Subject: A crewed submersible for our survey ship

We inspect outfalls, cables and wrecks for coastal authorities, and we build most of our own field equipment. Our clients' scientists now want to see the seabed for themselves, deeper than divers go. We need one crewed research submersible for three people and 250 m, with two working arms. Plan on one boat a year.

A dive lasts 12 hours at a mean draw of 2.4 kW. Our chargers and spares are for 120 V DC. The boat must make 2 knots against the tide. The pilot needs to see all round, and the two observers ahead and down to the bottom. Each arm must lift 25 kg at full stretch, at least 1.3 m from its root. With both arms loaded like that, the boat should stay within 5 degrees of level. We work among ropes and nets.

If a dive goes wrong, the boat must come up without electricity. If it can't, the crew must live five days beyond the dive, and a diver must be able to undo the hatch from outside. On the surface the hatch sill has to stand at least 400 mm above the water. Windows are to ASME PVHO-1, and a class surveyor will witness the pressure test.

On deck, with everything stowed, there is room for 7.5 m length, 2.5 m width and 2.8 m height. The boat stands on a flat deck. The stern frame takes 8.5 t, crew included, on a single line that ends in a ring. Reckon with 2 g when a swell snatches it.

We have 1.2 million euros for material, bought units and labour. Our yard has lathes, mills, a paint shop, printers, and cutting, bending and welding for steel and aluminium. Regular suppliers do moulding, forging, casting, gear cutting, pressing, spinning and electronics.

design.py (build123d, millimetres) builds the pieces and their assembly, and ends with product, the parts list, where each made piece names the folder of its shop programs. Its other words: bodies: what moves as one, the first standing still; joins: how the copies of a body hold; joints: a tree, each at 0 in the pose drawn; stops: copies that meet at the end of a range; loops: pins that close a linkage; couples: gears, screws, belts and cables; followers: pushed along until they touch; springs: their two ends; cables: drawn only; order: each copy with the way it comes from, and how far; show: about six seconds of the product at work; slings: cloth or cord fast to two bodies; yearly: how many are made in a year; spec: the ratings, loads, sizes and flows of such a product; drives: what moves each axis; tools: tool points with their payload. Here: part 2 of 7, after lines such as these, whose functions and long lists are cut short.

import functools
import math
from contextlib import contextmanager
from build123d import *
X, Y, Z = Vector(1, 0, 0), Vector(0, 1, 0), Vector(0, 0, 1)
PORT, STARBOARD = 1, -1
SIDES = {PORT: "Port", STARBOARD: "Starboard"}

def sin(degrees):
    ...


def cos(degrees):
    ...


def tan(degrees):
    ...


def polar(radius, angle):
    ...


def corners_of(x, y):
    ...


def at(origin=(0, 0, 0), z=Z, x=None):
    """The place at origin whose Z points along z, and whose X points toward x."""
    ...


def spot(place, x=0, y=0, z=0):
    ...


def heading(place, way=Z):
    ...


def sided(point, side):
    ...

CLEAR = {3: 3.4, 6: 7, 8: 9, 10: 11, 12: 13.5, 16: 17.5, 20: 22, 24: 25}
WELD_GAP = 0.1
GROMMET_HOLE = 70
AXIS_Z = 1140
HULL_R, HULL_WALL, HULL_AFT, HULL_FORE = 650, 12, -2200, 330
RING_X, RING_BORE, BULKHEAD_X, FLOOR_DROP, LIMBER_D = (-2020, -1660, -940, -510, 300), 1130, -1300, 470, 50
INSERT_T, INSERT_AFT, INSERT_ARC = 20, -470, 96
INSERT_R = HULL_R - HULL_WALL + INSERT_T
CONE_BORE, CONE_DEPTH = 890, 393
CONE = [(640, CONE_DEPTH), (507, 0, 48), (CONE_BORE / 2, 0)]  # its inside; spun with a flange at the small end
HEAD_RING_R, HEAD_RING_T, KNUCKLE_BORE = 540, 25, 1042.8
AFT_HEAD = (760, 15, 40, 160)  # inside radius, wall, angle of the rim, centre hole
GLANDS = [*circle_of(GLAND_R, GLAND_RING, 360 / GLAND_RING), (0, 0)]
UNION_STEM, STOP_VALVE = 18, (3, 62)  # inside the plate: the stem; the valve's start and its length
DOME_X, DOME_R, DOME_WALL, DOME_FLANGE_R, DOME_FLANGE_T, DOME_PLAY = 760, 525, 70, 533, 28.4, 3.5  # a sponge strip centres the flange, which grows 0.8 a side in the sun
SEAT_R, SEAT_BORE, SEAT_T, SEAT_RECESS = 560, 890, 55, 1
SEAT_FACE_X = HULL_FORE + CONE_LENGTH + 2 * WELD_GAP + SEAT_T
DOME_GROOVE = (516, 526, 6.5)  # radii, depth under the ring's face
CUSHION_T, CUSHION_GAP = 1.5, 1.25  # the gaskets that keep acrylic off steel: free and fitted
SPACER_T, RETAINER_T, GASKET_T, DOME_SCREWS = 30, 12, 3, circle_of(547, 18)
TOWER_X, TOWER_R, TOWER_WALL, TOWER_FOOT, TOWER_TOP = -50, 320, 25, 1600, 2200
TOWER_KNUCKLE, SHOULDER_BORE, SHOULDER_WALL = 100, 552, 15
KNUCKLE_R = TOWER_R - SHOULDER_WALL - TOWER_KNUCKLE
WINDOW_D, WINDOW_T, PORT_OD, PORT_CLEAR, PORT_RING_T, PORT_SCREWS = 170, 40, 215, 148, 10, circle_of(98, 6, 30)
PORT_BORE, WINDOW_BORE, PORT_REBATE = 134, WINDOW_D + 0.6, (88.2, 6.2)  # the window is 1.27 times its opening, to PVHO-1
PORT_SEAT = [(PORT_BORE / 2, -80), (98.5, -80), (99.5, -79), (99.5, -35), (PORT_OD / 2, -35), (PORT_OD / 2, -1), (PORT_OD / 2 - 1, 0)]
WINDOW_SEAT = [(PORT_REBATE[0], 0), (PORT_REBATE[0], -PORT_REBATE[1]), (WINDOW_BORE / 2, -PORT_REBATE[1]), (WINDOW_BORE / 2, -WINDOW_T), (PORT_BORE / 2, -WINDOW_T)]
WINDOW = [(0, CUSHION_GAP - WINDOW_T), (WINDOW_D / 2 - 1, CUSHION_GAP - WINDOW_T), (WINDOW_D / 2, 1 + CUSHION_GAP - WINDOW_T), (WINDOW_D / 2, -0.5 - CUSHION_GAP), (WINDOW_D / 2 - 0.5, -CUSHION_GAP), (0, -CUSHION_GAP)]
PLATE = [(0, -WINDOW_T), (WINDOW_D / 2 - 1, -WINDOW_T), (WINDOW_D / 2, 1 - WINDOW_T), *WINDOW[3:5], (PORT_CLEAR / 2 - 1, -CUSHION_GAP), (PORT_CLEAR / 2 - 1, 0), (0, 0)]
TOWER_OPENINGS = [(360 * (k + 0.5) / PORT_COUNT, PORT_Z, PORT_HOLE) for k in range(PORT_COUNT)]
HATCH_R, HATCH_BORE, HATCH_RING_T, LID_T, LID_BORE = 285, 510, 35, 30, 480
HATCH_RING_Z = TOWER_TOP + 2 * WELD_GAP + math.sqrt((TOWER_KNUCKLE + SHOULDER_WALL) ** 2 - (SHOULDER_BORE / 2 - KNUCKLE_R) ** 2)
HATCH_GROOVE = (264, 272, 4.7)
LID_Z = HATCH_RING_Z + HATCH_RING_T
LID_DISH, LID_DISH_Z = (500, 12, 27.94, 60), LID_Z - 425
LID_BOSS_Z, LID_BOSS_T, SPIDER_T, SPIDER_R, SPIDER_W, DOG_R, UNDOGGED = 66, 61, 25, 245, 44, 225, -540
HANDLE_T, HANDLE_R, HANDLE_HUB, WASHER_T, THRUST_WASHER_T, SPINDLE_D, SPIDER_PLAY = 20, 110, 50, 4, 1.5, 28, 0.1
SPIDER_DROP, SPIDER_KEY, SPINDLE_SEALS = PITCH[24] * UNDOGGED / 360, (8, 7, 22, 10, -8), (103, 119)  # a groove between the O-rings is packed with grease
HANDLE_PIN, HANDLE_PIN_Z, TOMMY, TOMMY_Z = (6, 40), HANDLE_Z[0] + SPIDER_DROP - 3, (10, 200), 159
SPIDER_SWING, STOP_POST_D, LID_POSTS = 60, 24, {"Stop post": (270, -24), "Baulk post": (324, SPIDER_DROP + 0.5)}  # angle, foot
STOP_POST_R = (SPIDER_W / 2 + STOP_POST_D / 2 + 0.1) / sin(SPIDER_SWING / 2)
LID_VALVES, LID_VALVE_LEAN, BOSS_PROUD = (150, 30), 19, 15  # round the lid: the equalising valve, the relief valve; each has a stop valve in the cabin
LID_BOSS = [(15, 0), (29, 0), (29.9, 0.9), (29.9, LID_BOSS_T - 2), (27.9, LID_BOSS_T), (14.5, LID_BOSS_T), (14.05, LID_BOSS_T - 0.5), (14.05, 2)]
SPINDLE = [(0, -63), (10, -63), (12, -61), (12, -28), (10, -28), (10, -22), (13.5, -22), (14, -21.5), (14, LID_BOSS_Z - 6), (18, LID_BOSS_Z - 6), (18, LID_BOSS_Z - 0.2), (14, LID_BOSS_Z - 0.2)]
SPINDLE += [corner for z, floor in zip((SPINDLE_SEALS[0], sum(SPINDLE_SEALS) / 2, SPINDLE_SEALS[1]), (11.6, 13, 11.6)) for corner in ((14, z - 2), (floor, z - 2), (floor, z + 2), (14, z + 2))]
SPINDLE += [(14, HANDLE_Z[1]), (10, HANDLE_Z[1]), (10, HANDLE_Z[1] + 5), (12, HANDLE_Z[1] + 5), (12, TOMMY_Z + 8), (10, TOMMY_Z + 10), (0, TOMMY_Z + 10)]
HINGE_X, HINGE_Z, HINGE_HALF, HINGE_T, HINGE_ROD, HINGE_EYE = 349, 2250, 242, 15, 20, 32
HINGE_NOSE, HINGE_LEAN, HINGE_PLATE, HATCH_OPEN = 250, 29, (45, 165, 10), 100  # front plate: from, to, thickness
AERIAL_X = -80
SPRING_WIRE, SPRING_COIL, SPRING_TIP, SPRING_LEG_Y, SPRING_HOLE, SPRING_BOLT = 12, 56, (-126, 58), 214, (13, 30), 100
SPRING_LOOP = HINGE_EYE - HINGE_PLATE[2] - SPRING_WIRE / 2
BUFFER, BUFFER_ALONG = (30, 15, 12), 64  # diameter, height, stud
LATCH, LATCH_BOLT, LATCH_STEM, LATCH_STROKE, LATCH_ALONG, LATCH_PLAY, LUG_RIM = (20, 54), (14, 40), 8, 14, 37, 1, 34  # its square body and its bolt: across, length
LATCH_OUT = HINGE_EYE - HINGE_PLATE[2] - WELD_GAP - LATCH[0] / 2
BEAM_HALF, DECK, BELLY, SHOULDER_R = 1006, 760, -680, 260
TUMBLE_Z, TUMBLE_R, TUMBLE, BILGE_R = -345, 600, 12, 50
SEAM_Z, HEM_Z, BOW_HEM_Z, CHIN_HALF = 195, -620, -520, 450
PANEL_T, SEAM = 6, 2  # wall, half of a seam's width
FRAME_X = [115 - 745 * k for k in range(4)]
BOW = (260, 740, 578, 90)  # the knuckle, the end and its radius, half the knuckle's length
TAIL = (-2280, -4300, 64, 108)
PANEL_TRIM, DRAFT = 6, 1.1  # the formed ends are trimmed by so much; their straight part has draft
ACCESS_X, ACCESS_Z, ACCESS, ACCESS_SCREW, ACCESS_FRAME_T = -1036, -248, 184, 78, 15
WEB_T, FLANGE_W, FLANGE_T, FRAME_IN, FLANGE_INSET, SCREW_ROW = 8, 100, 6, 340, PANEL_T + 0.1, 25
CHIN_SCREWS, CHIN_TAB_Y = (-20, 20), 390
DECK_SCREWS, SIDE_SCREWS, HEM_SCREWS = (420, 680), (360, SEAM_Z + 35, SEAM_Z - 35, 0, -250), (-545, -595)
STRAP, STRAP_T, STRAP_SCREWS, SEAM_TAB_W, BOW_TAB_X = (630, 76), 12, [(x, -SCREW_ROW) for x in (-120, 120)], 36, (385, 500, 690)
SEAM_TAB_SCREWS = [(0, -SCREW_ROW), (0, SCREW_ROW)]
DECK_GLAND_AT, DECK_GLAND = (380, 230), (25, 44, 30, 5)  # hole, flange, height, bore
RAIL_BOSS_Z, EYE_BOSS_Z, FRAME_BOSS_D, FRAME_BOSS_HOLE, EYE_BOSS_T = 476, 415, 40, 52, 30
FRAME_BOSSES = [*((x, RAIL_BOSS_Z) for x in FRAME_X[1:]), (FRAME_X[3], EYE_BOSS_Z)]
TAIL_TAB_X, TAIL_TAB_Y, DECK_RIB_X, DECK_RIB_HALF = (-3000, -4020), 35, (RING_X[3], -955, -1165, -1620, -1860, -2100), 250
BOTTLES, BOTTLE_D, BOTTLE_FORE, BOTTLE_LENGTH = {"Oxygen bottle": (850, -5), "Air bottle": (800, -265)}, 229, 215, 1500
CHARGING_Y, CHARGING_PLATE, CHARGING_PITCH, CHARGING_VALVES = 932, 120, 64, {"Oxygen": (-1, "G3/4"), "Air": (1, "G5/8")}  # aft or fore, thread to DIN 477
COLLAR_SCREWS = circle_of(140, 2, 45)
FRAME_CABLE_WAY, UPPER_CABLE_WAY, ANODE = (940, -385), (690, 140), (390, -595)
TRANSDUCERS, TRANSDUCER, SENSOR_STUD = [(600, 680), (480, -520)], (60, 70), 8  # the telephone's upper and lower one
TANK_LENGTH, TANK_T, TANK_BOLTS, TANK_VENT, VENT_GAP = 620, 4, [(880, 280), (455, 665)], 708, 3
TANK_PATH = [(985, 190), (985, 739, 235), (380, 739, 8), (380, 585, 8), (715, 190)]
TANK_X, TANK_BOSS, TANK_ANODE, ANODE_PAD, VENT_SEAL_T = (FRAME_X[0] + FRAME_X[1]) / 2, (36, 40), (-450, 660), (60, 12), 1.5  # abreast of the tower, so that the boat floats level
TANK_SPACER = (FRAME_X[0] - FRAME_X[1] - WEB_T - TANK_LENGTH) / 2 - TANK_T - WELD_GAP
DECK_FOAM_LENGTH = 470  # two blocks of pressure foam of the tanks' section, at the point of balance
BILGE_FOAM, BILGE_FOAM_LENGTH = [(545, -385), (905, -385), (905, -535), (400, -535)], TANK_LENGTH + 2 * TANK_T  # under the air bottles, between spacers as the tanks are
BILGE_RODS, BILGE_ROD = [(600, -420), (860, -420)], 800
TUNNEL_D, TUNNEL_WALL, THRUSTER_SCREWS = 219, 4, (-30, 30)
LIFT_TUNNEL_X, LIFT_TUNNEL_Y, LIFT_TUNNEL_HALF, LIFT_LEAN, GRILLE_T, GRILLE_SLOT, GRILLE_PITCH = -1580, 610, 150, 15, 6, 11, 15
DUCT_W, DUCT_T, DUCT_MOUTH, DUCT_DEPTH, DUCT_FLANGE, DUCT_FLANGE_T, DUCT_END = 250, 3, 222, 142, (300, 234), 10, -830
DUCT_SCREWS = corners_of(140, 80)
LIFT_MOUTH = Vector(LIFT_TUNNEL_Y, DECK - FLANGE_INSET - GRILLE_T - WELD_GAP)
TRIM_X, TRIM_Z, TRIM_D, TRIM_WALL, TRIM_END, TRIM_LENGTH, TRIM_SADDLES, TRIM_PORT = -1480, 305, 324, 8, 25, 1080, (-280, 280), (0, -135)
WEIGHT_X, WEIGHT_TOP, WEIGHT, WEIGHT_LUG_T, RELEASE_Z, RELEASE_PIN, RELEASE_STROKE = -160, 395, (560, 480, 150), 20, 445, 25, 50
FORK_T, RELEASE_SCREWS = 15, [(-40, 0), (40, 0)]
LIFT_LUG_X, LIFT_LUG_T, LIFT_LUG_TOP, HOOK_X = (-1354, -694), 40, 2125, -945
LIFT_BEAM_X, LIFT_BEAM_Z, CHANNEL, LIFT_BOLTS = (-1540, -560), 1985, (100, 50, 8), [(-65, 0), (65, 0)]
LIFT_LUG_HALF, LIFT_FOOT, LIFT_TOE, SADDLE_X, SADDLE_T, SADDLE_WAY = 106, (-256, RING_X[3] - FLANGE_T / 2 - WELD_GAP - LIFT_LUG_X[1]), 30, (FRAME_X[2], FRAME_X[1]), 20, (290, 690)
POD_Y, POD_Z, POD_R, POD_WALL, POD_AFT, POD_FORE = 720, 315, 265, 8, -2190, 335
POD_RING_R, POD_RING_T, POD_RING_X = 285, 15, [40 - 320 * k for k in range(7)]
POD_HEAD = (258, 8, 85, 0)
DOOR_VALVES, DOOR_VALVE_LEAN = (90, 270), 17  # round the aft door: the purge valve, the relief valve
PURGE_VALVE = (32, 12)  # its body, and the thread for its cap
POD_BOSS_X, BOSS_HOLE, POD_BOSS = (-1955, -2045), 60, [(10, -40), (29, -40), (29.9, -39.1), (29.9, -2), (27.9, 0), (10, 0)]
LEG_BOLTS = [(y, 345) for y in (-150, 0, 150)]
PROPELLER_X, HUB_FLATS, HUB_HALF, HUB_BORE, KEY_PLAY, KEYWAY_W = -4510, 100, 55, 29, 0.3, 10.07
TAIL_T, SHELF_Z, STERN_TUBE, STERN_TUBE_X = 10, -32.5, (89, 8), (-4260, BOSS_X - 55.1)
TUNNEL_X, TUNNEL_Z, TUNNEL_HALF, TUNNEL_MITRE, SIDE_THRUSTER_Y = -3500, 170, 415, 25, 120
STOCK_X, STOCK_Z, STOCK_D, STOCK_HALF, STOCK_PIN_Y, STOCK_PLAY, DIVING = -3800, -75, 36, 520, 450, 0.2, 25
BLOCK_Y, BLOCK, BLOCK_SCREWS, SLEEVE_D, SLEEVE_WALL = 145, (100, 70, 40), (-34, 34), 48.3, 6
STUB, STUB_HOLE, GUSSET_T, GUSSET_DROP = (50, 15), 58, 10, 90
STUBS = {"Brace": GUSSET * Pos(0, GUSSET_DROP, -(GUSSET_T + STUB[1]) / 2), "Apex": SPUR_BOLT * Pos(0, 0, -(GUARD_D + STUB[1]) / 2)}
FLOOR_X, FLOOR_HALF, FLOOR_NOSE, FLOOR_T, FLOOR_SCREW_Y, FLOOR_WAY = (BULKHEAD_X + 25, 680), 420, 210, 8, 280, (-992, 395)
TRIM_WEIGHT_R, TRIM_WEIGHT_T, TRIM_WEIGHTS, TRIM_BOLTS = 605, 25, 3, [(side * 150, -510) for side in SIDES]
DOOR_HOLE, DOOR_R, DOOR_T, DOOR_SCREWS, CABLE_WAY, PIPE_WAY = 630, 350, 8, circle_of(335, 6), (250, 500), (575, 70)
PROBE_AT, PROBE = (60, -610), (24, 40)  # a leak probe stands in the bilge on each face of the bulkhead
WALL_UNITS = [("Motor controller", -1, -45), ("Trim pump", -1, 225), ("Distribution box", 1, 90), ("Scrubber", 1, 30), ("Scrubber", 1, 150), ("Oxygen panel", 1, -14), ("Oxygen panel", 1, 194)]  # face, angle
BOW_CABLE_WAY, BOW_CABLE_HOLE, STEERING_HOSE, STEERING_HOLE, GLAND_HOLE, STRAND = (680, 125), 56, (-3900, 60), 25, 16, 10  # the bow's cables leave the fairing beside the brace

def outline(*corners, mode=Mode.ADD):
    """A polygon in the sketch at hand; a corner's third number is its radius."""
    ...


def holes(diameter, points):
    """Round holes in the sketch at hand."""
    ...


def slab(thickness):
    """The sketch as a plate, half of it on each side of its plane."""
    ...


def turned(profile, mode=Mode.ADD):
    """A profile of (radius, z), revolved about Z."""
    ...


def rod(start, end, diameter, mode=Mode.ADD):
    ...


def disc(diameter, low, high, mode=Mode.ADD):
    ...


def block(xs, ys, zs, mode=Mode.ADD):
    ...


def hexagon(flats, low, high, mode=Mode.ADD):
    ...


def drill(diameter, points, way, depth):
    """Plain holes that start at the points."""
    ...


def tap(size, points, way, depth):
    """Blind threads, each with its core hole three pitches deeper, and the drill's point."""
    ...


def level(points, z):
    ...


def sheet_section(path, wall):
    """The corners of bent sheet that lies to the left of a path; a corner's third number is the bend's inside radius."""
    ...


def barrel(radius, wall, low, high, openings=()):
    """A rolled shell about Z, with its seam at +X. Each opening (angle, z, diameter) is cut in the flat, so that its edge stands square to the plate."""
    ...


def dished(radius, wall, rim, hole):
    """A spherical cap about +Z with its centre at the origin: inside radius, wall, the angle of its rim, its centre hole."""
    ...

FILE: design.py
def halved():
    """Keeps the half of the sketch that lies toward +X."""
    outline((WELD_GAP / 2, -1000), (1000, -1000), (1000, 1000), (WELD_GAP / 2, 1000), mode=Mode.INTERSECT)


def make_hull_ring(tower=False):
    """One half; those amidships of the tower end on its wall. The flat bottom edge carries the floor."""
    with BuildPart() as part:
        with BuildSketch():
            Circle(HULL_R - HULL_WALL - WELD_GAP)
            Circle(RING_BORE / 2, mode=Mode.SUBTRACT)
            outline((-340, -FLOOR_DROP), (340, -FLOOR_DROP), (170, -575), (-170, -575))
            holes(LIMBER_D, [(0, HULL_WALL - HULL_R)])
            if tower:
                outline((0, 0), (TOWER_R + WELD_GAP, 0), (TOWER_R + WELD_GAP, HULL_R), (0, HULL_R), mode=Mode.SUBTRACT)
            else:
                holes(12, TRIM_BOLTS)
            halved()
        slab(HULL_WALL)
        tap(8, [(FLOOR_SCREW_Y, -FLOOR_DROP, 0)], -Y, 14)
    return part.part


def make_bulkhead():
    """One half. It parts the cabin from the motor room and holds no pressure; bilge water runs through under it."""
    with BuildPart() as part:
        with BuildSketch():
            Circle(HULL_R - HULL_WALL - WELD_GAP)
            holes(DOOR_HOLE, [(0, 0)])
            holes(LIMBER_D, [(0, HULL_WALL - HULL_R)])
            holes(GROMMET_HOLE, [CABLE_WAY, PIPE_WAY])
            holes(8, [PROBE_AT, *DOOR_SCREWS] + [tuple(spot(wall_place(face, angle), *ear))[:2] for name, face, angle in WALL_UNITS for ear in ears(name)])
            halved()
        slab(HULL_WALL)
    return part.part


def make_sensor(diameter, length):
    """A potted probe or transducer on an M8 stud."""
    with BuildPart() as part:
        turned([(0, -SENSOR_STUD), (4, -SENSOR_STUD), (4, 0), (diameter / 2, 0), (diameter / 2, length, diameter / 6), (0, length)])
    return part.part


def make_hull_cone():
    with BuildPart() as part:
        turned(sheet_section(CONE, HULL_WALL))
    return part.part


def make_head_ring():
    with BuildPart() as part:
        with BuildSketch():
            Circle(HEAD_RING_R)
            Circle(CONE_BORE / 2, mode=Mode.SUBTRACT)
        slab(HEAD_RING_T)
    return part.part


def make_knuckle_ring():
    """It leads the end's thrust past the cone's knuckle."""
    with BuildPart() as part:
        with BuildSketch():
            Circle(HEAD_RING_R)
            Circle(KNUCKLE_BORE / 2, mode=Mode.SUBTRACT)
        extrude(amount=HEAD_RING_T)
    return part.part


def make_aft_head():
    with BuildPart() as part:
        dished(*AFT_HEAD)
    return part.part


def make_dome_seat():
    inner, outer, depth = DOME_GROOVE
    with BuildPart() as part:
        disc(2 * SEAT_R, -SEAT_T, 0)
        disc(SEAT_BORE, -SEAT_T, 0, Mode.SUBTRACT)
        disc(2 * (DOME_FLANGE_R + DOME_PLAY), -SEAT_RECESS - CUSHION_GAP, 0, Mode.SUBTRACT)
        turned([(inner, 0), (inner, -depth), (outer, -depth), (outer, 0)], Mode.SUBTRACT)
        tap(8, level(DOME_SCREWS, 0), -Z, 21)
    return part.part


def make_dome():
    base = SEAT_FACE_X - SEAT_RECESS - DOME_X
    with BuildPart() as part:
        Sphere(DOME_R)
        disc(2 * DOME_FLANGE_R, base, base + DOME_FLANGE_T)
        Sphere(DOME_R - DOME_WALL, mode=Mode.SUBTRACT)
        split(bisect_by=Plane.XY.offset(base))
    return part.part


def make_dome_spacer():
    with BuildPart() as part:
        with BuildSketch():
            Circle(SEAT_R)
            Circle(DOME_FLANGE_R + DOME_PLAY, mode=Mode.SUBTRACT)
            holes(CLEAR[8], DOME_SCREWS)
        slab(SPACER_T)
    return part.part


def make_dome_gasket():
    with BuildPart() as part:
        with BuildSketch():
            Circle(DOME_FLANGE_R + DOME_PLAY - 0.3)
            Circle(DOME_R - 2, mode=Mode.SUBTRACT)
        slab(GASKET_T)
    return part.part


def make_cushion(bore, outside):
    with BuildPart() as part:
        with BuildSketch():
            Circle(outside / 2)
            Circle(bore / 2, mode=Mode.SUBTRACT)
        slab(CUSHION_T)
    return part.part


def make_dome_cushion():
    return make_cushion(SEAT_BORE + 10, 2 * DOME_GROOVE[0] - 1)


def make_window_cushion():
    return make_cushion(PORT_BORE, WINDOW_D)


def make_retainer_gasket():
    return make_cushion(PORT_CLEAR, 2 * PORT_REBATE[0] - 0.4)


def make_dome_retainer():
    with BuildPart() as part:
        with BuildSketch():
            Circle(SEAT_R)
            Circle(DOME_R - 2, mode=Mode.SUBTRACT)
            holes(CLEAR[8], DOME_SCREWS)
        slab(RETAINER_T)
    return part.part


def make_tower_barrel():
    with BuildPart() as part:
        barrel(TOWER_R, TOWER_WALL, TOWER_FOOT, TOWER_TOP, TOWER_OPENINGS)
    return part.part


def make_tower_shoulder():
    with BuildPart() as part:
        with BuildSketch(Plane.XZ):
            with Locations((KNUCKLE_R, 0)):
                Circle(TOWER_KNUCKLE + SHOULDER_WALL)
                Circle(TOWER_KNUCKLE, mode=Mode.SUBTRACT)
            top = HATCH_RING_Z - TOWER_TOP - 3 * WELD_GAP
            outline((SHOULDER_BORE / 2, 0), (2 * TOWER_R, 0), (2 * TOWER_R, top), (SHOULDER_BORE / 2, top), mode=Mode.INTERSECT)
        revolve(axis=Axis.Z)
    return part.part


def make_port_seat():
    with BuildPart() as part:
        turned(PORT_SEAT + WINDOW_SEAT)
        tap(6, level(PORT_SCREWS, 0), -Z, 13)
    return part.part


def make_port_window():
    with BuildPart() as part:
        turned(WINDOW)
    return part.part


def make_penetrator_plate():
    with BuildPart() as part:
        turned(PLATE)
        drill(20, level(GLANDS, 0), -Z, WINDOW_T)
    return part.part


def make_port_retainer():
    with BuildPart() as part:
        with BuildSketch():
            Circle(PORT_OD / 2)
            Circle(PORT_CLEAR / 2, mode=Mode.SUBTRACT)
            holes(CLEAR[6], PORT_SCREWS)
        slab(PORT_RING_T)
    return part.part


def make_penetrator():
    with BuildPart() as part:
        hexagon(30, 0, 12)
        disc(20, -WINDOW_T - 5, 0)
        turned([(0, 12), (13, 12), (13, 34), (9, 48), (0, 48)])
    return part.part


def make_hull_union():
    with BuildPart() as part:
        hexagon(30, 0, 12)
        disc(20, -WINDOW_T - UNION_STEM, 0)
        disc(18, 12, 32)
        hexagon(22, 32, 48)
        disc(8, -WINDOW_T - UNION_STEM, 48, Mode.SUBTRACT)
    return part.part


def make_stop_valve():
    seat, length = UNION_STEM - STOP_VALVE[0], STOP_VALVE[1]
    with BuildPart() as part:
        hexagon(27, 0, length - 14)
        hexagon(22, length - 14, length)
        rod((0, 0, 42), (0, 17, 42), 9)
        block((-4, 4), (17, 21), (38, 75))
        disc(20, 0, seat, Mode.SUBTRACT)
        disc(8, 0, length, Mode.SUBTRACT)
    return part.part


def make_purge_valve():
    """It is opened with a square key, and has no lever that a line could catch."""
    with BuildPart() as part:
        hexagon(27, 0, PURGE_VALVE[0])
        disc(20, 0, sum(PURGE_VALVE))
        block((-3, 3), (0, 20), (21, 27))
        disc(20, 0, UNION_STEM - STOP_VALVE[0], Mode.SUBTRACT)
        disc(8, 0, sum(PURGE_VALVE), Mode.SUBTRACT)
    return part.part


def make_sealing_cap():
    with BuildPart() as part:
        hexagon(27, 0, PURGE_VALVE[1] + 6)
        disc(20, 0, PURGE_VALVE[1] + 1, Mode.SUBTRACT)
    return part.part


SPRING_SEATS = [(HINGE_NOSE - TOWER_X, side * SPRING_LEG_Y, HINGE_Z + SPRING_TIP[1] - LID_Z) for side in SIDES]


def make_hatch_ring():
    """Three dogs stand into its bore; its nose carries the hinge lugs."""
    inner, outer, depth = HATCH_GROOVE
    with BuildPart() as part:
        with BuildSketch():
            Circle(HATCH_R)
            outline((0, 0.5 - HINGE_HALF), (HINGE_NOSE - TOWER_X, 0.5 - HINGE_HALF), (HINGE_NOSE - TOWER_X, HINGE_HALF - 0.5), (0, HINGE_HALF - 0.5))
            Circle(HATCH_BORE / 2, mode=Mode.SUBTRACT)
            with PolarLocations(DOG_R + 20, 3):
                Rectangle(40, 90)
        extrude(amount=-HATCH_RING_T)
        turned([(inner, 0), (inner, -depth), (outer, -depth), (outer, 0)], Mode.SUBTRACT)
        drill(SPRING_HOLE[0], SPRING_SEATS, -X, SPRING_HOLE[1])
        with Locations(*(at(seat, -X) * Pos(0, 0, SPRING_HOLE[1]) for seat in SPRING_SEATS)):
            Cone(SPRING_HOLE[0] / 2, 0, SPRING_HOLE[0] / 2 / tan(59), align=(Align.CENTER, Align.CENTER, Align.MIN), mode=Mode.SUBTRACT)
    return part.part


def make_lid_ring():
    with BuildPart() as part:
        with BuildSketch():
            Circle(HATCH_R)
            Circle(LID_BORE / 2, mode=Mode.SUBTRACT)
        extrude(amount=-LID_T)
    return part.part


def on_dish(dish, lean, angle):
    """The face of a valve boss in a dished end: `lean` from its pole, toward `angle`."""
    return Rot(0, 0, angle) * Rot(0, lean, 0) * Pos(0, 0, dish[0] + dish[1] + BOSS_PROUD)


LID_BOSSES = [on_dish(LID_DISH, LID_VALVE_LEAN, angle) for angle in LID_VALVES]
DOOR_BOSSES = [on_dish(POD_HEAD, DOOR_VALVE_LEAN, angle) for angle in DOOR_VALVES]


def boss_holes(places):
    for place in places:
        drill(BOSS_HOLE, [place.position], -heading(place), 40)


def make_lid_dish():
    with BuildPart() as part:
        dished(*LID_DISH)
        boss_holes(LID_BOSSES)
    return part.part


def make_lid_post(name):
    under_dish = LID_DISH_Z + math.sqrt(LID_DISH[0] ** 2 - (STOP_POST_R + STOP_POST_D / 2) ** 2)
    with BuildPart() as part:
        disc(STOP_POST_D, LID_POSTS[name][1], under_dish - WELD_GAP - HATCH_RING_Z)
    return part.part


def make_relief_valve():
    stem = -WINDOW_T - UNION_STEM
    with BuildPart() as part:
        hexagon(30, 0, 12)
        turned([(0, stem), (10, stem), (10, 12), (14, 12), (14, 26, 3), (0, 26)])
        disc(8, stem, 8, Mode.SUBTRACT)
        drill(6, [(-15, 0, 18)], X, 30)
    return part.part


def make_lid_boss():
    with BuildPart() as part:
        turned(LID_BOSS)
    return part.part


def make_hatch_spindle():
    with BuildPart() as part:
        turned(SPINDLE)
        keyseat(SPIDER_KEY, SPIDER_KEY[4])
        drill(HANDLE_PIN[0], [(0, -20, HANDLE_PIN_Z)], Y, 40)
        drill(TOMMY[0], [(0, -20, TOMMY_Z)], Y, 40)
    return part.part


def make_hatch_spider():
    """It slides on the spindle's key."""
    width, height, _, floor, _ = SPIDER_KEY
    with BuildPart() as part:
        with BuildSketch():
            Circle(55)
            with PolarLocations(SPIDER_R / 2, 3):
                RectangleRounded(SPIDER_R, SPIDER_W, 12)
            holes(SPINDLE_D + SPIDER_PLAY, [(0, 0)])
        slab(SPIDER_T)
        block((0, floor + height + KEY_PLAY), (-(width + SPIDER_PLAY) / 2, (width + SPIDER_PLAY) / 2), (-SPIDER_T, SPIDER_T), Mode.SUBTRACT)
    return part.part


def make_hatch_handle():
    with BuildPart() as part:
        with BuildSketch():
            Circle(HANDLE_HUB / 2)
            SlotOverall(2 * HANDLE_R, 22)
            holes(24, [(0, 0)])
        extrude(amount=HANDLE_T)
    return part.part


def on_hinge(out, along, opened=0):
    """A point of the hinge's side view, `out` across the front plate and `along` it, with the hatch opened so far."""
    turn = opened - HINGE_LEAN
    return out * cos(turn) + along * sin(turn), along * cos(turn) - out * sin(turn)


BUFFER_SEAT = at((*on_hinge(HINGE_EYE + BUFFER[1], BUFFER_ALONG, HATCH_OPEN), 0), (*on_hinge(-1, 0, HATCH_OPEN), 0))


def make_hinge_lug():
    """Its nose carries the buffer that the front plate lies on when the hatch is open; its rim ends in the latch's tooth."""
    back, low, seat = HINGE_NOSE + WELD_GAP - HINGE_X, HATCH_RING_Z - HINGE_Z, HINGE_EYE + BUFFER[1]
    nose = [on_hinge(out, BUFFER_ALONG + way * BUFFER[0] / 2, HATCH_OPEN) for out, way in ((seat, -1), (seat, 1), (seat + 22, 1), (seat + 28, -1))]
    tooth, clear, floor = LATCH_OUT - LATCH_BOLT[0] / 2 - LATCH_PLAY, LATCH_OUT + LATCH[0] / 2 + 3, LATCH_ALONG - LATCH_STROKE - LATCH_PLAY
    with BuildPart() as part:
        with BuildSketch():
            outline((back, low), (back, low + HATCH_RING_T), (-70, low + HATCH_RING_T), (0, 0), (24, 22), *nose, (-10, -48, 20))
            Circle(LUG_RIM)
            outline(*((*on_hinge(out, along, HATCH_OPEN), LATCH_PLAY) for out, along in ((tooth, floor), (clear, floor), (clear, BUFFER_ALONG), (tooth, BUFFER_ALONG))), mode=Mode.SUBTRACT)
            holes(HINGE_ROD + 0.4, [(0, 0)])
        slab(HINGE_T)
        tap(8, [BUFFER_SEAT.position], -heading(BUFFER_SEAT), BUFFER[2] + 2)
    return part.part


def make_hatch_buffer():
    diameter, height, stud = BUFFER
    with BuildPart() as part:
        turned([(0, -stud), (4, -stud), (4, 0), (diameter / 2, 0), (diameter / 2, height, 2), (0, height)])
    return part.part


def make_latch_body():
    """From its nose back along Z."""
    half, length = LATCH[0] / 2, LATCH[1]
    with BuildPart() as part:
        block((-half, half), (-half, half), (0, length))
        disc(LATCH_BOLT[0] + 0.1, 0, LATCH_BOLT[1], Mode.SUBTRACT)
        disc(LATCH_STEM + 0.1, 0, length, Mode.SUBTRACT)
    return part.part


def make_latch_bolt():
    """From its tip back along Z, with its lever toward X."""
    hub = LATCH[1] + LATCH_STROKE
    with BuildPart() as part:
        disc(LATCH_BOLT[0], 0, LATCH_BOLT[1])
        disc(LATCH_STEM, 0, hub)
        disc(LATCH_BOLT[0], hub, hub + 12)
        rod((0, 0, hub + 6), (40, 0, hub + 6), LATCH_STEM)
    return part.part


def make_hinge_arm():
    foot, lid = TOWER_X - 40 - HINGE_X, LID_Z + LID_T + WELD_GAP - HINGE_Z
    top = on_hinge(HINGE_EYE, HINGE_PLATE[1])
    with BuildPart() as part:
        with BuildSketch():
            outline((foot, lid), (foot + 50, lid), (foot + 50, lid + 15), (-105, lid + 21, 15), (*on_hinge(-HINGE_EYE, -HINGE_EYE), 30), (*on_hinge(HINGE_EYE, -HINGE_EYE), 30), top, (-220, top[1]), (foot, lid + 37, 15))
            holes(HINGE_ROD + 0.4, [(0, 0)])
        slab(HINGE_T)
        tap(8, [(AERIAL_X, top[1], 0)], -Y, 14)
    return part.part


def make_hinge_plate():
    with BuildPart() as part:
        with BuildSketch():
            Rectangle(HINGE_PLATE[1] - HINGE_PLATE[0], 2 * (HINGE_HALF - WELD_GAP))
            holes(12, [(SPRING_BOLT - sum(HINGE_PLATE[:2]) / 2, 0)])
        slab(HINGE_PLATE[2])
    return part.part


def make_hinge_rod():
    half = HINGE_HALF + HINGE_T + 0.5
    with BuildPart() as part:
        disc(HINGE_ROD, -half, half)
        for side in SIDES:
            tap(12, [(0, 0, side * half)], Z * -side, 26)
    return part.part


def make_hatch_spring():
    """Two coils on a plastic arbor, joined by a loop under the front plate."""
    half, knee, loop = HINGE_HALF - HINGE_T - 0.7, (-85, SPRING_TIP[1]), 13
    with BuildPart() as part:
        disc(SPRING_COIL - SPRING_WIRE - 2, -half, half)
        for side in SIDES:
            disc(SPRING_COIL + SPRING_WIRE, side * 5, side * (half - 4))
            rod((8, 25, side * SPRING_LEG_Y), (*knee, side * SPRING_LEG_Y), SPRING_WIRE - 0.5)
            rod((knee[0] + 4, knee[1], side * SPRING_LEG_Y), (*SPRING_TIP, side * SPRING_LEG_Y), SPRING_WIRE)
            rod((*on_hinge(SPRING_LOOP, 10), side * loop), (*on_hinge(SPRING_LOOP, SPRING_BOLT + 24), side * loop), SPRING_WIRE)
        rod((*on_hinge(SPRING_LOOP, SPRING_BOLT + 16), -loop), (*on_hinge(SPRING_LOOP, SPRING_BOLT + 16), loop), SPRING_WIRE - 0.5)
        disc(HINGE_ROD + 1, -half, half, Mode.SUBTRACT)
    return part.part


def make_aerial_base():
    with BuildPart() as part:
        turned([(0, -12), (4, -12), (4, 0), (11, 0), (11, 30), (5, 45), (3, 70), (0, 70)])
    return part.part


def tumble_y(z, inset=0):
    """Half the fairing's width at z on its inward-leaning lower flat."""
    return BEAM_HALF - inset + (z - TUMBLE_Z + (TUMBLE_R - inset) * tan(TUMBLE / 2)) * tan(TUMBLE)


def side_path(inset, wall, low, inboard):
    """The fairing's section, `inset` inside it, from the height low up and over the shoulder."""
    return [(tumble_y(low, inset), low), (BEAM_HALF - inset, TUMBLE_Z - (TUMBLE_R - inset) * tan(TUMBLE / 2), TUMBLE_R - inset - wall), (BEAM_HALF - inset, DECK - inset, SHOULDER_R - inset - wall), (inboard, DECK - inset)]


SIDE_PANEL_PATH = side_path(0, PANEL_T, HEM_Z, 0)[:2] + [(BEAM_HALF, SEAM_Z - SEAM)]
HOOD_PATH = [(BEAM_HALF, SEAM_Z + SEAM)] + side_path(0, PANEL_T, HEM_Z, SEAM)[2:]
FLANGE_PATH = side_path(FLANGE_INSET, FLANGE_T, HEM_Z + 8, FRAME_IN)
# Each panel screw of a frame: y, z and the angle of the skin's normal
SCREW_LINE = [(y, DECK, 90) for y in DECK_SCREWS] + [(BEAM_HALF, z, 0) for z in SIDE_SCREWS] + [(tumble_y(z), z, -TUMBLE) for z in HEM_SCREWS]


def screw_holes(diameter, stations, place):
    """Holes for the panel screws at each station; place(x, y, z) turns the boat's directions into the piece's."""
    for y, z, angle in SCREW_LINE:
        u, v = polar(1, angle)
        drill(diameter, [place(x, y + 2 * u, z + 2 * v) for x in stations], place(0, -u, -v), 20)


def seam_holes(place):
    drill(FRAME_BOSS_HOLE, [place(x, BEAM_HALF + 5, z) for x, z in FRAME_BOSSES], place(0, -1, 0), 20)


def in_section(x, y, z):
    return Vector(y, z, x)


def skin_section(x, share, rate, radius, inset):
    """The fairing's outline at x, `share` of the way from the midship section to a circle; rate is the share per millimetre."""
    bilge_z = BELLY + BILGE_R
    bilge_y = tumble_y(bilge_z - BILGE_R * sin(TUMBLE)) - BILGE_R * cos(TUMBLE)
    shoulder = (BEAM_HALF - SHOULDER_R, DECK - SHOULDER_R, SHOULDER_R)
    corners = [(*shoulder, 90, 60), (*shoulder, 60, 30), (*shoulder, 30, 0), (BEAM_HALF - TUMBLE_R, TUMBLE_Z, TUMBLE_R, 0, -TUMBLE), *((bilge_y, bilge_z, BILGE_R, a, b) for a, b in ((-TUMBLE, -38), (-38, -64), (-64, -90)))]
    arcs = []
    for y, z, r, start, end in corners:
        arcs.append([])
        for angle in (start, (start + end) / 2, end):
            slope = (y * cos(angle) + z * sin(angle) + r - radius) * rate
            u, v = polar(r + (radius - r) * share - inset * math.hypot(1, slope), angle)
            arcs[-1].append(Vector(x, y * (1 - share) + u, z * (1 - share) + v))
    arcs += [[sided(point, STARBOARD) for point in arc[::-1]] for arc in arcs[::-1]]
    edges = []
    for arc, following in zip(arcs, arcs[1:] + arcs[:1]):
        edges.append(Edge.make_three_point_arc(*arc))
        if (following[0] - arc[2]).length > 0.01:
            edges.append(Edge.make_line(arc[2], following[0]))
    return Wire(edges)


@functools.cache
def skin(end, inset):
    """The solid inside the bow's or the tail's skin: a drafted part, a rounded knuckle and a taper to a circle."""
    knuckle, tip, radius, blend = end
    way, rate = math.copysign(1, tip - knuckle), 0.995 / abs(tip - knuckle)
    bend = [skin_section(knuckle + way * blend * (2 * t - 1), rate * blend * t * t, rate * t, radius, inset + 2 * blend * tan(DRAFT) * t * (1 - t) ** 2) for t in (0, 0.25, 0.5, 0.75, 1)]
    first, last = skin_section(knuckle - way * (blend + 110), 0, 0, radius, inset - 110 * tan(DRAFT)), skin_section(tip, 0.995, rate, radius, inset)
    lofts = [Solid.make_loft(wires, ruled=len(wires) == 2) for wires in ([first, bend[0]], bend, [bend[-1], last])]
    return Solid(Shell([Face(first), Face(last), *(face for loft in lofts for face in loft.faces() if face.bounding_box().size.X > 1)])).fix()


def screw_lift(x, z=0):
    """How far the draft lifts the head of a panel screw at x."""
    start = BOW[0] - BOW[3] if x > FRAME_X[0] and z not in HEM_SCREWS else TAIL[0] + TAIL[3] if x < FRAME_X[3] else None
    return 0 if start is None else (abs(start - x) + 5) * tan(DRAFT)


def skin_edge(x, width):
    """How far the tail's skin stands from the axis at x, on the side where it stands `width` from it amidships; 2 less."""
    knuckle, tip, radius, _ = TAIL
    return x, width - (width - radius) * 0.995 * (x - knuckle) / (tip - knuckle) - 2


def tail_screws(upper, side=PORT):
    """Where a tail panel is screwed to the fin, on its flat top or bottom."""
    way, width = (1, DECK) if upper else (-1, -BELLY)
    (aft, low), (fore, high) = (skin_edge(x, width) for x in TAIL_TAB_X[::-1])
    return [at((x, side * TAIL_TAB_Y, way * (skin_edge(x, width)[1] + 2)), (low - high, 0, way * (fore - aft)), Y * side) for x in TAIL_TAB_X]


def tail_holes(upper):
    for place in tail_screws(upper):
        drill(CLEAR[6], [spot(place, z=5)], -heading(place), 20)


def bow_seam(x):
    """The place on the bow's taper where the level seam passes x, with Z outward and X along the seam; and the skin's curvature there."""
    knuckle, tip, radius, _ = BOW
    rate, y, z = 0.995 / (tip - knuckle), BEAM_HALF - SHOULDER_R, DECK - SHOULDER_R
    share = rate * (x - knuckle)
    r = SHOULDER_R + (radius - SHOULDER_R) * share
    angle = math.degrees(math.asin(max(0, SEAM_Z - z * (1 - share)) / r))
    out = Vector((y * cos(angle) + z * sin(angle) + SHOULDER_R - radius) * rate, cos(angle), sin(angle))
    return at((x, y * (1 - share) + r * cos(angle), SEAM_Z), out, out.cross(Z)), (angle > 0) / (r * out.length)

def bow_screws():
    return [place * Pos(*screw, -curvature * (SCREW_ROW - 5) ** 2 / 2) for place, curvature in map(bow_seam, BOW_TAB_X) for screw in SEAM_TAB_SCREWS]


def bow_holes():
    for place in bow_screws():
        drill(CLEAR[6], [spot(place, z=5)], -heading(place), 20)


def deck_gland():
    (knuckle, tip, radius, _), (x, y) = BOW, DECK_GLAND_AT
    slope = (DECK - radius) * 0.995 / (tip - knuckle)
    return at((x, y, DECK - slope * (x - knuckle)), (slope, 0, 1))


def formed(end, ys, zs):
    """The part of the bow's or the tail's skin between two widths and two heights."""
    xs = (FRAME_X[0] + SEAM, BOW[1] - PANEL_TRIM) if end == BOW else (FRAME_X[3] - SEAM, TAIL[1] + PANEL_TRIM)
    add(skin(end, 0))
    block(xs, ys, zs, Mode.INTERSECT)
    add(skin(end, PANEL_T), mode=Mode.SUBTRACT)


def to_side(side, plane):
    if side == STARBOARD:
        mirror(about=plane, mode=Mode.REPLACE)


def stub_root(name):
    return FRAME_X[0], STUBS[name].position.Y, STUBS[name].position.Z - AXIS_Z


def make_upper_bow_panel(side):
    with BuildPart() as part:
        formed(BOW, (SEAM, 1100), (SEAM_Z + SEAM, 800))
        screw_holes(CLEAR[6], [FRAME_X[0] + SCREW_ROW], Vector)
        rod((TOWER_X, 0, 500), (TOWER_X, 0, 800), 2 * TOWER_R + 10, Mode.SUBTRACT)
        drill(STUB_HOLE, [stub_root("Apex")], X, 700)
        drill(DECK_GLAND[0], [spot(deck_gland(), z=5)], -heading(deck_gland()), 20)
        bow_holes()
        to_side(side, Plane.XZ)
    return part.part


def make_lower_bow_panel(side):
    with BuildPart() as part:
        formed(BOW, (SEAM, 1100), (BOW_HEM_Z, SEAM_Z - SEAM))
        screw_holes(CLEAR[6], [FRAME_X[0] + SCREW_ROW], Vector)
        drill(STUB_HOLE, [stub_root("Brace")], X, 700)
        drill(BOW_CABLE_HOLE, [(FRAME_X[0], *BOW_CABLE_WAY)], X, 700)
        bow_holes()
        to_side(side, Plane.XZ)
    return part.part


def make_chin_panel():
    with BuildPart() as part:
        formed(BOW, (-CHIN_HALF, CHIN_HALF), (-700, BOW_HEM_Z - 2 * SEAM))
        drill(CLEAR[6], [(FRAME_X[0] + SCREW_ROW, side * CHIN_TAB_Y + y, BELLY - 2) for side in SIDES for y in CHIN_SCREWS], Z, 20)
    return part.part


def make_upper_tail_panel(side):
    with BuildPart() as part:
        formed(TAIL, (TAIL_T / 2 + 0.6, 1100), (SHELF_Z + TAIL_T / 2 + 0.6, 800))
        screw_holes(CLEAR[6], [FRAME_X[3] - SCREW_ROW], Vector)
        tail_holes(True)
        seam_holes(Vector)
        drill(TUNNEL_D + 7, [(TUNNEL_X, 0, TUNNEL_Z)], Y, 700)
        if side == STARBOARD:
            drill(STEERING_HOLE, [(*STEERING_HOSE, 0)], Z, 400)
        to_side(side, Plane.XZ)
    return part.part


def make_lower_tail_panel(side):
    with BuildPart() as part:
        formed(TAIL, (TAIL_T / 2 + 0.6, 1100), (HEM_Z, SHELF_Z - TAIL_T / 2 - 0.6))
        screw_holes(CLEAR[6], [FRAME_X[3] - SCREW_ROW], Vector)
        tail_holes(False)
        drill(SLEEVE_D + 6, [(STOCK_X, 0, STOCK_Z)], Y, 700)
        to_side(side, Plane.XZ)
    return part.part


def make_side_panel(access=False):
    half = (FRAME_X[0] - FRAME_X[1]) / 2
    with BuildPart() as part:
        with BuildSketch():
            outline(*sheet_section(SIDE_PANEL_PATH, PANEL_T))
        slab(2 * (half - SEAM))
        screw_holes(CLEAR[6], [SCREW_ROW - half, half - SCREW_ROW], in_section)
        drill(CLEAR[6], [in_section(x, BEAM_HALF, SEAM_Z + z) for x, z in STRAP_SCREWS], -X, PANEL_T)
        if access:
            aft, reach = FRAME_X[1] - half - ACCESS_X, ACCESS / 2 + 2 * SEAM
            block((900, 1100), (ACCESS_Z - reach, ACCESS_Z + reach), (aft - reach, aft + reach), Mode.SUBTRACT)
    return part.part


def make_access_frame():
    with BuildPart() as part:
        with BuildSketch():
            RectangleRounded(ACCESS + 70, ACCESS + 6, 8)
            RectangleRounded(130, 130, 10, mode=Mode.SUBTRACT)
            holes(6, corners_of(ACCESS_SCREW, ACCESS_SCREW))
        slab(ACCESS_FRAME_T)
    return part.part


def make_seam_strap(length, screws):
    with BuildPart() as part:
        with BuildSketch():
            RectangleRounded(length, STRAP[1], 8)
            holes(6, screws)
        slab(STRAP_T)
    return part.part


def make_deck_gland():
    hole, flange, height, bore = DECK_GLAND
    with BuildPart() as part:
        turned([(bore / 2, -PANEL_T - 6), (hole / 2 - 1, -PANEL_T - 6), (hole / 2 + 3, -PANEL_T), (hole / 2, -PANEL_T), (hole / 2, 0), (flange / 2, 0), (flange / 2, 8, 3), (hole / 2, 10, 3), (bore, height), (bore / 2, height)])
    return part.part


def make_access_cover():
    with BuildPart() as part:
        with BuildSketch():
            RectangleRounded(ACCESS, ACCESS, 4)
            holes(CLEAR[6], corners_of(ACCESS_SCREW, ACCESS_SCREW))
        slab(PANEL_T)
    return part.part


def lug_notches():
    for x in LIFT_LUG_X:
        block((0, LIFT_LUG_T / 2 + 4), (DECK - PANEL_T, DECK), (x - LIFT_LUG_HALF - 4, x + LIFT_LUG_HALF + 4), Mode.SUBTRACT)


def make_fore_hood(side):
    with BuildPart() as part:
        with BuildSketch(Plane.XY.offset(FRAME_X[1] + SEAM)):
            outline(*sheet_section(HOOD_PATH, PANEL_T))
        extrude(amount=FRAME_X[0] - FRAME_X[1] - 2 * SEAM)
        screw_holes(CLEAR[6], [FRAME_X[0] - SCREW_ROW, FRAME_X[1] + SCREW_ROW], in_section)
        drill(2 * TOWER_R + 10, [in_section(TOWER_X, 0, DECK)], -Y, PANEL_T)
        seam_holes(in_section)
        lug_notches()
        to_side(side, Plane.YZ)
    return part.part


def make_aft_hood(side):
    with BuildPart() as part:
        with BuildSketch(Plane.XY.offset(FRAME_X[3] + SEAM)):
            outline(*sheet_section(HOOD_PATH, PANEL_T))
        extrude(amount=FRAME_X[1] - FRAME_X[3] - 2 * SEAM)
        screw_holes(CLEAR[6], [FRAME_X[1] - SCREW_ROW, FRAME_X[2] + SCREW_ROW, FRAME_X[2] - SCREW_ROW, FRAME_X[3] + SCREW_ROW], in_section)
        drill(TUNNEL_D - 2 * TUNNEL_WALL, [in_section(LIFT_TUNNEL_X, LIFT_TUNNEL_Y, DECK)], -Y, PANEL_T)
        seam_holes(in_section)
        lug_notches()
        to_side(side, Plane.YZ)
    return part.part


def make_pod_skirt():
    low, high = ((z - HEM_SCREWS[0]) / cos(TUMBLE) for z in (HEM_Z, BOW_HEM_Z - 2 * SEAM))
    with BuildPart() as part:
        with BuildSketch():
            outline((SEAM, low), (110, low), (150, high), (SEAM, high))
            holes(CLEAR[6], [(SCREW_ROW, (z - HEM_SCREWS[0]) / cos(TUMBLE)) for z in HEM_SCREWS])
        slab(PANEL_T)
    return part.part


def make_frame_web(fore=False):
    """The foremost is let over the hull's insert plate."""
    inset, foot = FLANGE_INSET + FLANGE_T + WELD_GAP, BELLY + FLANGE_INSET
    with BuildPart() as part:
        with BuildSketch():
            outline(*side_path(inset, 0, BOW_HEM_Z, FRAME_IN), (FRAME_IN, foot), (440, foot), (440, -600, 30), (540, BOW_HEM_Z, 30))
            Circle(HULL_R + WELD_GAP, mode=Mode.SUBTRACT)
            if fore:
                with BuildSketch(mode=Mode.SUBTRACT):
                    Circle(INSERT_R + WELD_GAP)
                    outline((0, 0), polar(2 * HULL_R, 89 - INSERT_ARC / 2), (0, 2 * HULL_R), mode=Mode.INTERSECT)
            holes(BOTTLE_D + 9, list(BOTTLES.values()))
            holes(8, [ANODE, *TRANSDUCERS] + [(y + u, z + v) for y, z in BOTTLES.values() for u, v in COLLAR_SCREWS])
            holes(GROMMET_HOLE, [FRAME_CABLE_WAY, UPPER_CABLE_WAY])
            holes(200, [(760, 470)])
            holes(CLEAR[12], TANK_BOLTS + BILGE_RODS)
            holes(CLEAR[16], [(POD_Y + y, POD_Z - AXIS_Z + z) for y, z in LEG_BOLTS])
        slab(WEB_T)
    return part.part


def make_frame_flange():
    with BuildPart() as part:
        with BuildSketch():
            outline(*sheet_section(FLANGE_PATH, FLANGE_T))
        slab(FLANGE_W)
        screw_holes(6, [-SCREW_ROW, SCREW_ROW], in_section)
    return part.part


def make_chin_tab():
    with BuildPart() as part:
        with BuildSketch():
            outline((WEB_T / 2 + WELD_GAP, -45), (45, -45, 8), (45, 45, 8), (WEB_T / 2 + WELD_GAP, 45))
            holes(6, [(SCREW_ROW, y) for y in CHIN_SCREWS])
        slab(FLANGE_T)
    return part.part


def make_tail_tab():
    root = TAIL_T / 2 + WELD_GAP - TAIL_TAB_Y
    with BuildPart() as part:
        with BuildSketch():
            outline((root, -25), (20, -25, 10), (20, 25, 10), (root, 25))
            holes(6, [(0, 0)])
        extrude(amount=-FLANGE_T)
    return part.part


def make_deck_rib():
    """It carries the deck where the crew tread."""
    with BuildPart() as part:
        with BuildSketch():
            outline((-DECK_RIB_HALF, 500), (DECK_RIB_HALF, 500), (DECK_RIB_HALF, DECK - FLANGE_INSET, 10), (-DECK_RIB_HALF, DECK - FLANGE_INSET, 10))
            Circle(HULL_R + WELD_GAP, mode=Mode.SUBTRACT)
            holes(70, [(y, 695) for y in (-190, -95, 95, 190)])
        slab(FLANGE_T)
    return part.part


def make_anode():
    with BuildPart() as part:
        turned([(4.5, 0), (32, 0), (28, 25), (12, 25), (12, 15), (4.5, 15)])
    return part.part


def make_gas_bottle():
    r = BOTTLE_D / 2
    with BuildPart() as part:
        turned([(0, 0), (r, 0, 25), (r, BOTTLE_LENGTH - 110, 60), (30, BOTTLE_LENGTH - 20), (30, BOTTLE_LENGTH), (16, BOTTLE_LENGTH), (16, BOTTLE_LENGTH + 70), (28, BOTTLE_LENGTH + 70), (28, BOTTLE_LENGTH + 85), (0, BOTTLE_LENGTH + 85)])
        turned([(0, 12), (r - 6, 12), (r - 6, BOTTLE_LENGTH - 120), (20, BOTTLE_LENGTH - 28), (0, BOTTLE_LENGTH - 28)], Mode.SUBTRACT)
    return part.part


def make_bottle_collar():
    with BuildPart() as part:
        disc(BOTTLE_D + 21, 0, 30)
        with BuildSketch():
            SlotCenterToCenter(280, 30, rotation=45)
        extrude(amount=10)
        disc(BOTTLE_D, 0, 30, Mode.SUBTRACT)
        drill(CLEAR[8], level(COLLAR_SCREWS, 0), Z, 10)
    return part.part


def make_charging_plate():
    half, root = CHARGING_PLATE / 2, FRAME_X[1] - WEB_T / 2 - WELD_GAP - ACCESS_X
    with BuildPart() as part:
        with BuildSketch():
            outline((-half, -half, 15), (root, -half), (root, half), (-half, half, 15))
            holes(8, corners_of(CHARGING_PITCH / 2, CHARGING_PITCH / 2))
        extrude(amount=-WEB_T)
    return part.part


def make_charging_valve():
    """With its cap on."""
    with BuildPart() as part:
        hexagon(32, 0, 28)
        turned([(0, -SENSOR_STUD), (4, -SENSOR_STUD), (4, 28), (13, 28), (13, 34), (17, 34), (17, 54, 3), (0, 54)])
    return part.part


def make_ballast_tank_shell():
    """Open below: 150 litres."""
    with BuildPart() as part:
        with BuildSketch():
            outline(*sheet_section(TANK_PATH, TANK_T))
        slab(TANK_LENGTH)
        drill(20.5, [(TANK_PATH[2][0], TANK_VENT, 0)], X, TANK_T)
    return part.part


def make_ballast_tank_end():
    with BuildPart() as part:
        with BuildSketch():
            outline(*sheet_section(TANK_PATH, TANK_T)[: len(TANK_PATH)])
            holes(CLEAR[12], TANK_BOLTS)
        slab(TANK_T)
    return part.part


def make_tank_boss():
    """Welded airtight behind each bolt hole; its thread is blind."""
    with BuildPart() as part:
        disc(TANK_BOSS[0], -TANK_BOSS[1], 0)
        tap(12, [(0, 0, 0)], -Z, 26)
    return part.part


def make_anode_pad():
    with BuildPart() as part:
        disc(ANODE_PAD[0], 0, ANODE_PAD[1])
        disc(8, 0, ANODE_PAD[1], Mode.SUBTRACT)
    return part.part


def make_deck_foam_block():
    with BuildPart() as part:
        with BuildSketch():
            outline(*TANK_PATH)
            holes(CLEAR[12], TANK_BOLTS)
        slab(DECK_FOAM_LENGTH / 2)
    return part.part


def make_bilge_foam_block():
    with BuildPart() as part:
        with BuildSketch():
            outline(*BILGE_FOAM)
            holes(CLEAR[12], BILGE_RODS)
        slab(BILGE_FOAM_LENGTH)
    return part.part


def make_tank_spacer():
    with BuildPart() as part:
        disc(25, 0, TANK_SPACER)
        disc(13, 0, TANK_SPACER, Mode.SUBTRACT)
    return part.part


def make_vent_valve():
    with BuildPart() as part:
        disc(20, -18, 0)
        hexagon(40, 0, 45)
        disc(44, 45, 110)
        disc(13, -18, 25, Mode.SUBTRACT)
        drill(13, [(0, 0, 20)], Y, 25)
    return part.part


def make_vent_elbow():
    """The vent valve's nut. Its mouth stands just under the tank's roof, so that no air is trapped."""
    mouth = TANK_PATH[2][1] - TANK_T - TANK_VENT - VENT_GAP
    with BuildPart() as part:
        block((-15, 15), (-15, 15), (0, 36))
        rod((0, 0, 24), (mouth, 0, 24), 18)
        disc(20, 0, 15, Mode.SUBTRACT)
        disc(14, 0, 32, Mode.SUBTRACT)
        drill(13, [(0, 0, 24)], X, mouth)
    return part.part


def make_lift_tunnel():
    """Its top is mitred to lie level."""
    with BuildPart() as part:
        disc(TUNNEL_D, -LIFT_TUNNEL_HALF, 2 * LIFT_TUNNEL_HALF)
        disc(TUNNEL_D - 2 * TUNNEL_WALL, -LIFT_TUNNEL_HALF, 2 * LIFT_TUNNEL_HALF, Mode.SUBTRACT)
        split(bisect_by=Plane(Pos(0, 0, LIFT_TUNNEL_HALF) * Rot(0, LIFT_LEAN, 0)), keep=Keep.BOTTOM)
        drill(CLEAR[8], [(TUNNEL_D / 2, 0, z) for z in THRUSTER_SCREWS], -X, 10)
        drill(GLAND_HOLE, [(TUNNEL_D / 2, 0, 0)], -X, 10)
    return part.part


def make_tunnel_grille():
    with BuildPart() as part:
        with BuildSketch():
            Circle(TUNNEL_D / 2 + 10)
            for y in range(-6 * GRILLE_PITCH, 7 * GRILLE_PITCH, GRILLE_PITCH):
                with Locations((0, y)):
                    SlotOverall(2 * round(math.sqrt((TUNNEL_D / 2 - TUNNEL_WALL) ** 2 - y**2)), GRILLE_SLOT, mode=Mode.SUBTRACT)
        extrude(amount=GRILLE_T)
    return part.part


def make_duct_flange(tapped=False):
    """The tunnel's has plain holes, the duct's has threads."""
    with BuildPart() as part:
        with BuildSketch():
            RectangleRounded(*DUCT_FLANGE, 10)
            holes(TUNNEL_D - 2 * TUNNEL_WALL, [(0, 0)])
            holes(8 if tapped else CLEAR[8], DUCT_SCREWS)
        extrude(amount=-DUCT_FLANGE_T)
    return part.part


def duct_path(outer):
    """The outside of the duct's inner or outer wall, in the boat's section: along the tunnel, upright past the hull, through the gap between hull and pod, and down."""
    way, down, to_pod = 1 if outer else -1, Vector(*polar(1, LIFT_LEAN - 90)), Vector(POD_Y, POD_Z - AXIS_Z).normalized()
    start = LIFT_MOUTH + down * (2 * (LIFT_TUNNEL_HALF + DUCT_FLANGE_T + WELD_GAP)) + Z.cross(down) * way * DUCT_MOUTH / 2
    upright_y, gap = HULL_R + 10 + outer * (DUCT_MOUTH - 10), HULL_R + 10 + outer * DUCT_DEPTH
    outlet_y = POD_Y - POD_RING_R - 10 - DUCT_DEPTH * (not outer)
    knee = start + down * ((upright_y - start.X) / down.X)
    turns = [(y, (gap - y * to_pod.X) / to_pod.Y) for y in (upright_y, outlet_y)]
    radii = (200, 500, 280) if outer else (200, 400, 420)
    return [(start.X, start.Y), *((*corner, radius) for corner, radius in zip([(knee.X, knee.Y), *turns], radii)), (outlet_y, DUCT_END)][::-way]


def make_duct_wall(outer):
    with BuildPart() as part:
        with BuildSketch():
            outline(*sheet_section(duct_path(outer), DUCT_T))
        slab(DUCT_W)
    return part.part


def make_duct_cheek():
    with BuildPart() as part:
        with BuildSketch():
            outline(*(corner for path in map(duct_path, (False, True)) for corner in sheet_section(path, DUCT_T)[: len(path)]))
        slab(DUCT_T)
    return part.part


def make_tunnel_bracket():
    with BuildPart() as part:
        with BuildSketch():
            Rectangle(FRAME_X[2] - LIFT_TUNNEL_X - (WEB_T + TUNNEL_D) / 2 - 2 * WELD_GAP, 180)
        slab(WEB_T)
    return part.part


def make_thruster_motor():
    wall = TUNNEL_D / 2 - TUNNEL_WALL - 0.05
    with BuildPart() as part:
        block((0, wall), (-10, 10), (-48, 48))
        disc(2 * wall, -50, 50, Mode.INTERSECT)
        turned([(0, -112), (22, -112), (42, -85), (42, 55), (32, 68), (0, 68)])
        disc(16.1, 10, 68, Mode.SUBTRACT)
        disc(50.6, -70, 30, Mode.SUBTRACT)
        drill(8, [(wall, 0, z) for z in THRUSTER_SCREWS], -X, 16)
    return part.part


def make_thruster_propeller():
    with BuildPart() as part:
        disc(50, -69.8, 29.8)
        disc(16, 0, 70)
        turned([(0, 68.5), (28, 68.5), (26, 105), (10, 120), (0, 120)])
        for k in range(4):
            with BuildSketch(Plane(Rot(0, 0, 90 * k) * Pos(0, 0, 89) * Rot(24, 0, 0))):
                outline((20, -15), (88, -42, 15), (100, 0, 60), (88, 42, 15), (20, 15))
            slab(4)
    return part.part


def make_trim_tank_barrel():
    """77 litres above its port, which lies at the bottom."""
    with BuildPart() as part:
        disc(TRIM_D, -TRIM_LENGTH / 2, TRIM_LENGTH / 2)
        disc(TRIM_D - 2 * TRIM_WALL, -TRIM_LENGTH / 2, TRIM_LENGTH / 2, Mode.SUBTRACT)
    return part.part


def make_trim_tank_end():
    with BuildPart() as part:
        with BuildSketch():
            Circle(TRIM_D / 2)
            holes(20, [TRIM_PORT])
        slab(TRIM_END)
    return part.part


def make_drain_plug():
    with BuildPart() as part:
        hexagon(30, 0, 10)
        disc(20, -20, 0)
    return part.part


def make_trim_tank_saddle():
    with BuildPart() as part:
        with BuildSketch():
            outline((-140, TRIM_Z + 60 - AXIS_Z), (140, TRIM_Z + 60 - AXIS_Z), (200, -590), (-200, -590))
            Circle(HULL_R + WELD_GAP, mode=Mode.SUBTRACT)
            holes(TRIM_D + 2 * WELD_GAP, [(0, TRIM_Z - AXIS_Z)])
        slab(WEB_T)
    return part.part


def make_weight_fork():
    """Its lower edge steadies the weight."""
    pin = RELEASE_Z - AXIS_Z
    with BuildPart() as part:
        with BuildSketch():
            outline((-200, WEIGHT_TOP + 0.5 - AXIS_Z), (200, WEIGHT_TOP + 0.5 - AXIS_Z), (200, -590), (-200, -590))
            Circle(HULL_R + WELD_GAP, mode=Mode.SUBTRACT)
            holes(RELEASE_PIN + 0.5, [(0, pin)])
            holes(10, [(y, pin + z) for y, z in RELEASE_SCREWS])
        slab(FORK_T)
    return part.part


def make_drop_weight():
    """320 kg with its lug."""
    with BuildPart() as part:
        with BuildSketch():
            RectangleRounded(*WEIGHT[:2], 30)
        slab(WEIGHT[2])
    return part.part


def make_weight_lug():
    foot = WEIGHT_TOP + WELD_GAP - RELEASE_Z
    with BuildPart() as part:
        with BuildSketch():
            outline((-110, foot), (110, foot), (110, foot + 25), (30, 36, 20), (-30, 36, 20), (-110, foot + 25))
            holes(RELEASE_PIN + 0.5, [(0, 0)])
        slab(WEIGHT_LUG_T)
    return part.part


def make_release_cylinder():
    with BuildPart() as part:
        block((-52, 52), (-30, 30), (-12, 0))
        disc(54, -110, -12)
        disc(40, -90.2, -19.8, Mode.SUBTRACT)
        disc(RELEASE_PIN + 0.1, -20, 0, Mode.SUBTRACT)
        drill(CLEAR[10], level(RELEASE_SCREWS, 0), -Z, 12)
    return part.part


def make_release_rod():
    with BuildPart() as part:
        disc(39.9, -90 + RELEASE_STROKE, -20)
        turned([(0, -20), (RELEASE_PIN / 2, -20), (RELEASE_PIN / 2, 60), (RELEASE_PIN / 2 - 3, 63), (0, 63)])
    return part.part


def make_lifting_lug():
    foot, deck, top, (aft, fore) = AXIS_Z + HULL_R + WELD_GAP - LIFT_BEAM_Z, AXIS_Z + DECK - 25 - LIFT_BEAM_Z, LIFT_LUG_TOP - LIFT_BEAM_Z, LIFT_FOOT
    flank = [(LIFT_LUG_HALF, deck, 30), (LIFT_LUG_HALF, CHANNEL[0] / 2 - 5, 20), (36, CHANNEL[0] / 2 - 5, 10), (36, top, 10)]
    with BuildPart() as part:
        with BuildSketch():
            outline((aft, foot + LIFT_TOE), (aft, foot), (fore, foot), (fore, foot + LIFT_TOE), *flank, *((-x, y, r) for x, y, r in flank[::-1]))
            holes(CLEAR[24], LIFT_BOLTS)
            holes(22, [(0, top - 34)])
        slab(LIFT_LUG_T)
    return part.part


def make_lifting_saddle():
    """It carries a frame on over the hull's crown, as far as the lifting lug."""
    inner, outer = LIFT_LUG_T / 2 + WELD_GAP, FRAME_IN - WELD_GAP
    with BuildPart() as part:
        with BuildSketch():
            outline((inner, 500), (outer, 500), (outer, DECK - FLANGE_INSET), (inner, DECK - FLANGE_INSET))
            Circle(HULL_R + WELD_GAP, mode=Mode.SUBTRACT)
            holes(60, [SADDLE_WAY])
        slab(SADDLE_T)
    return part.part
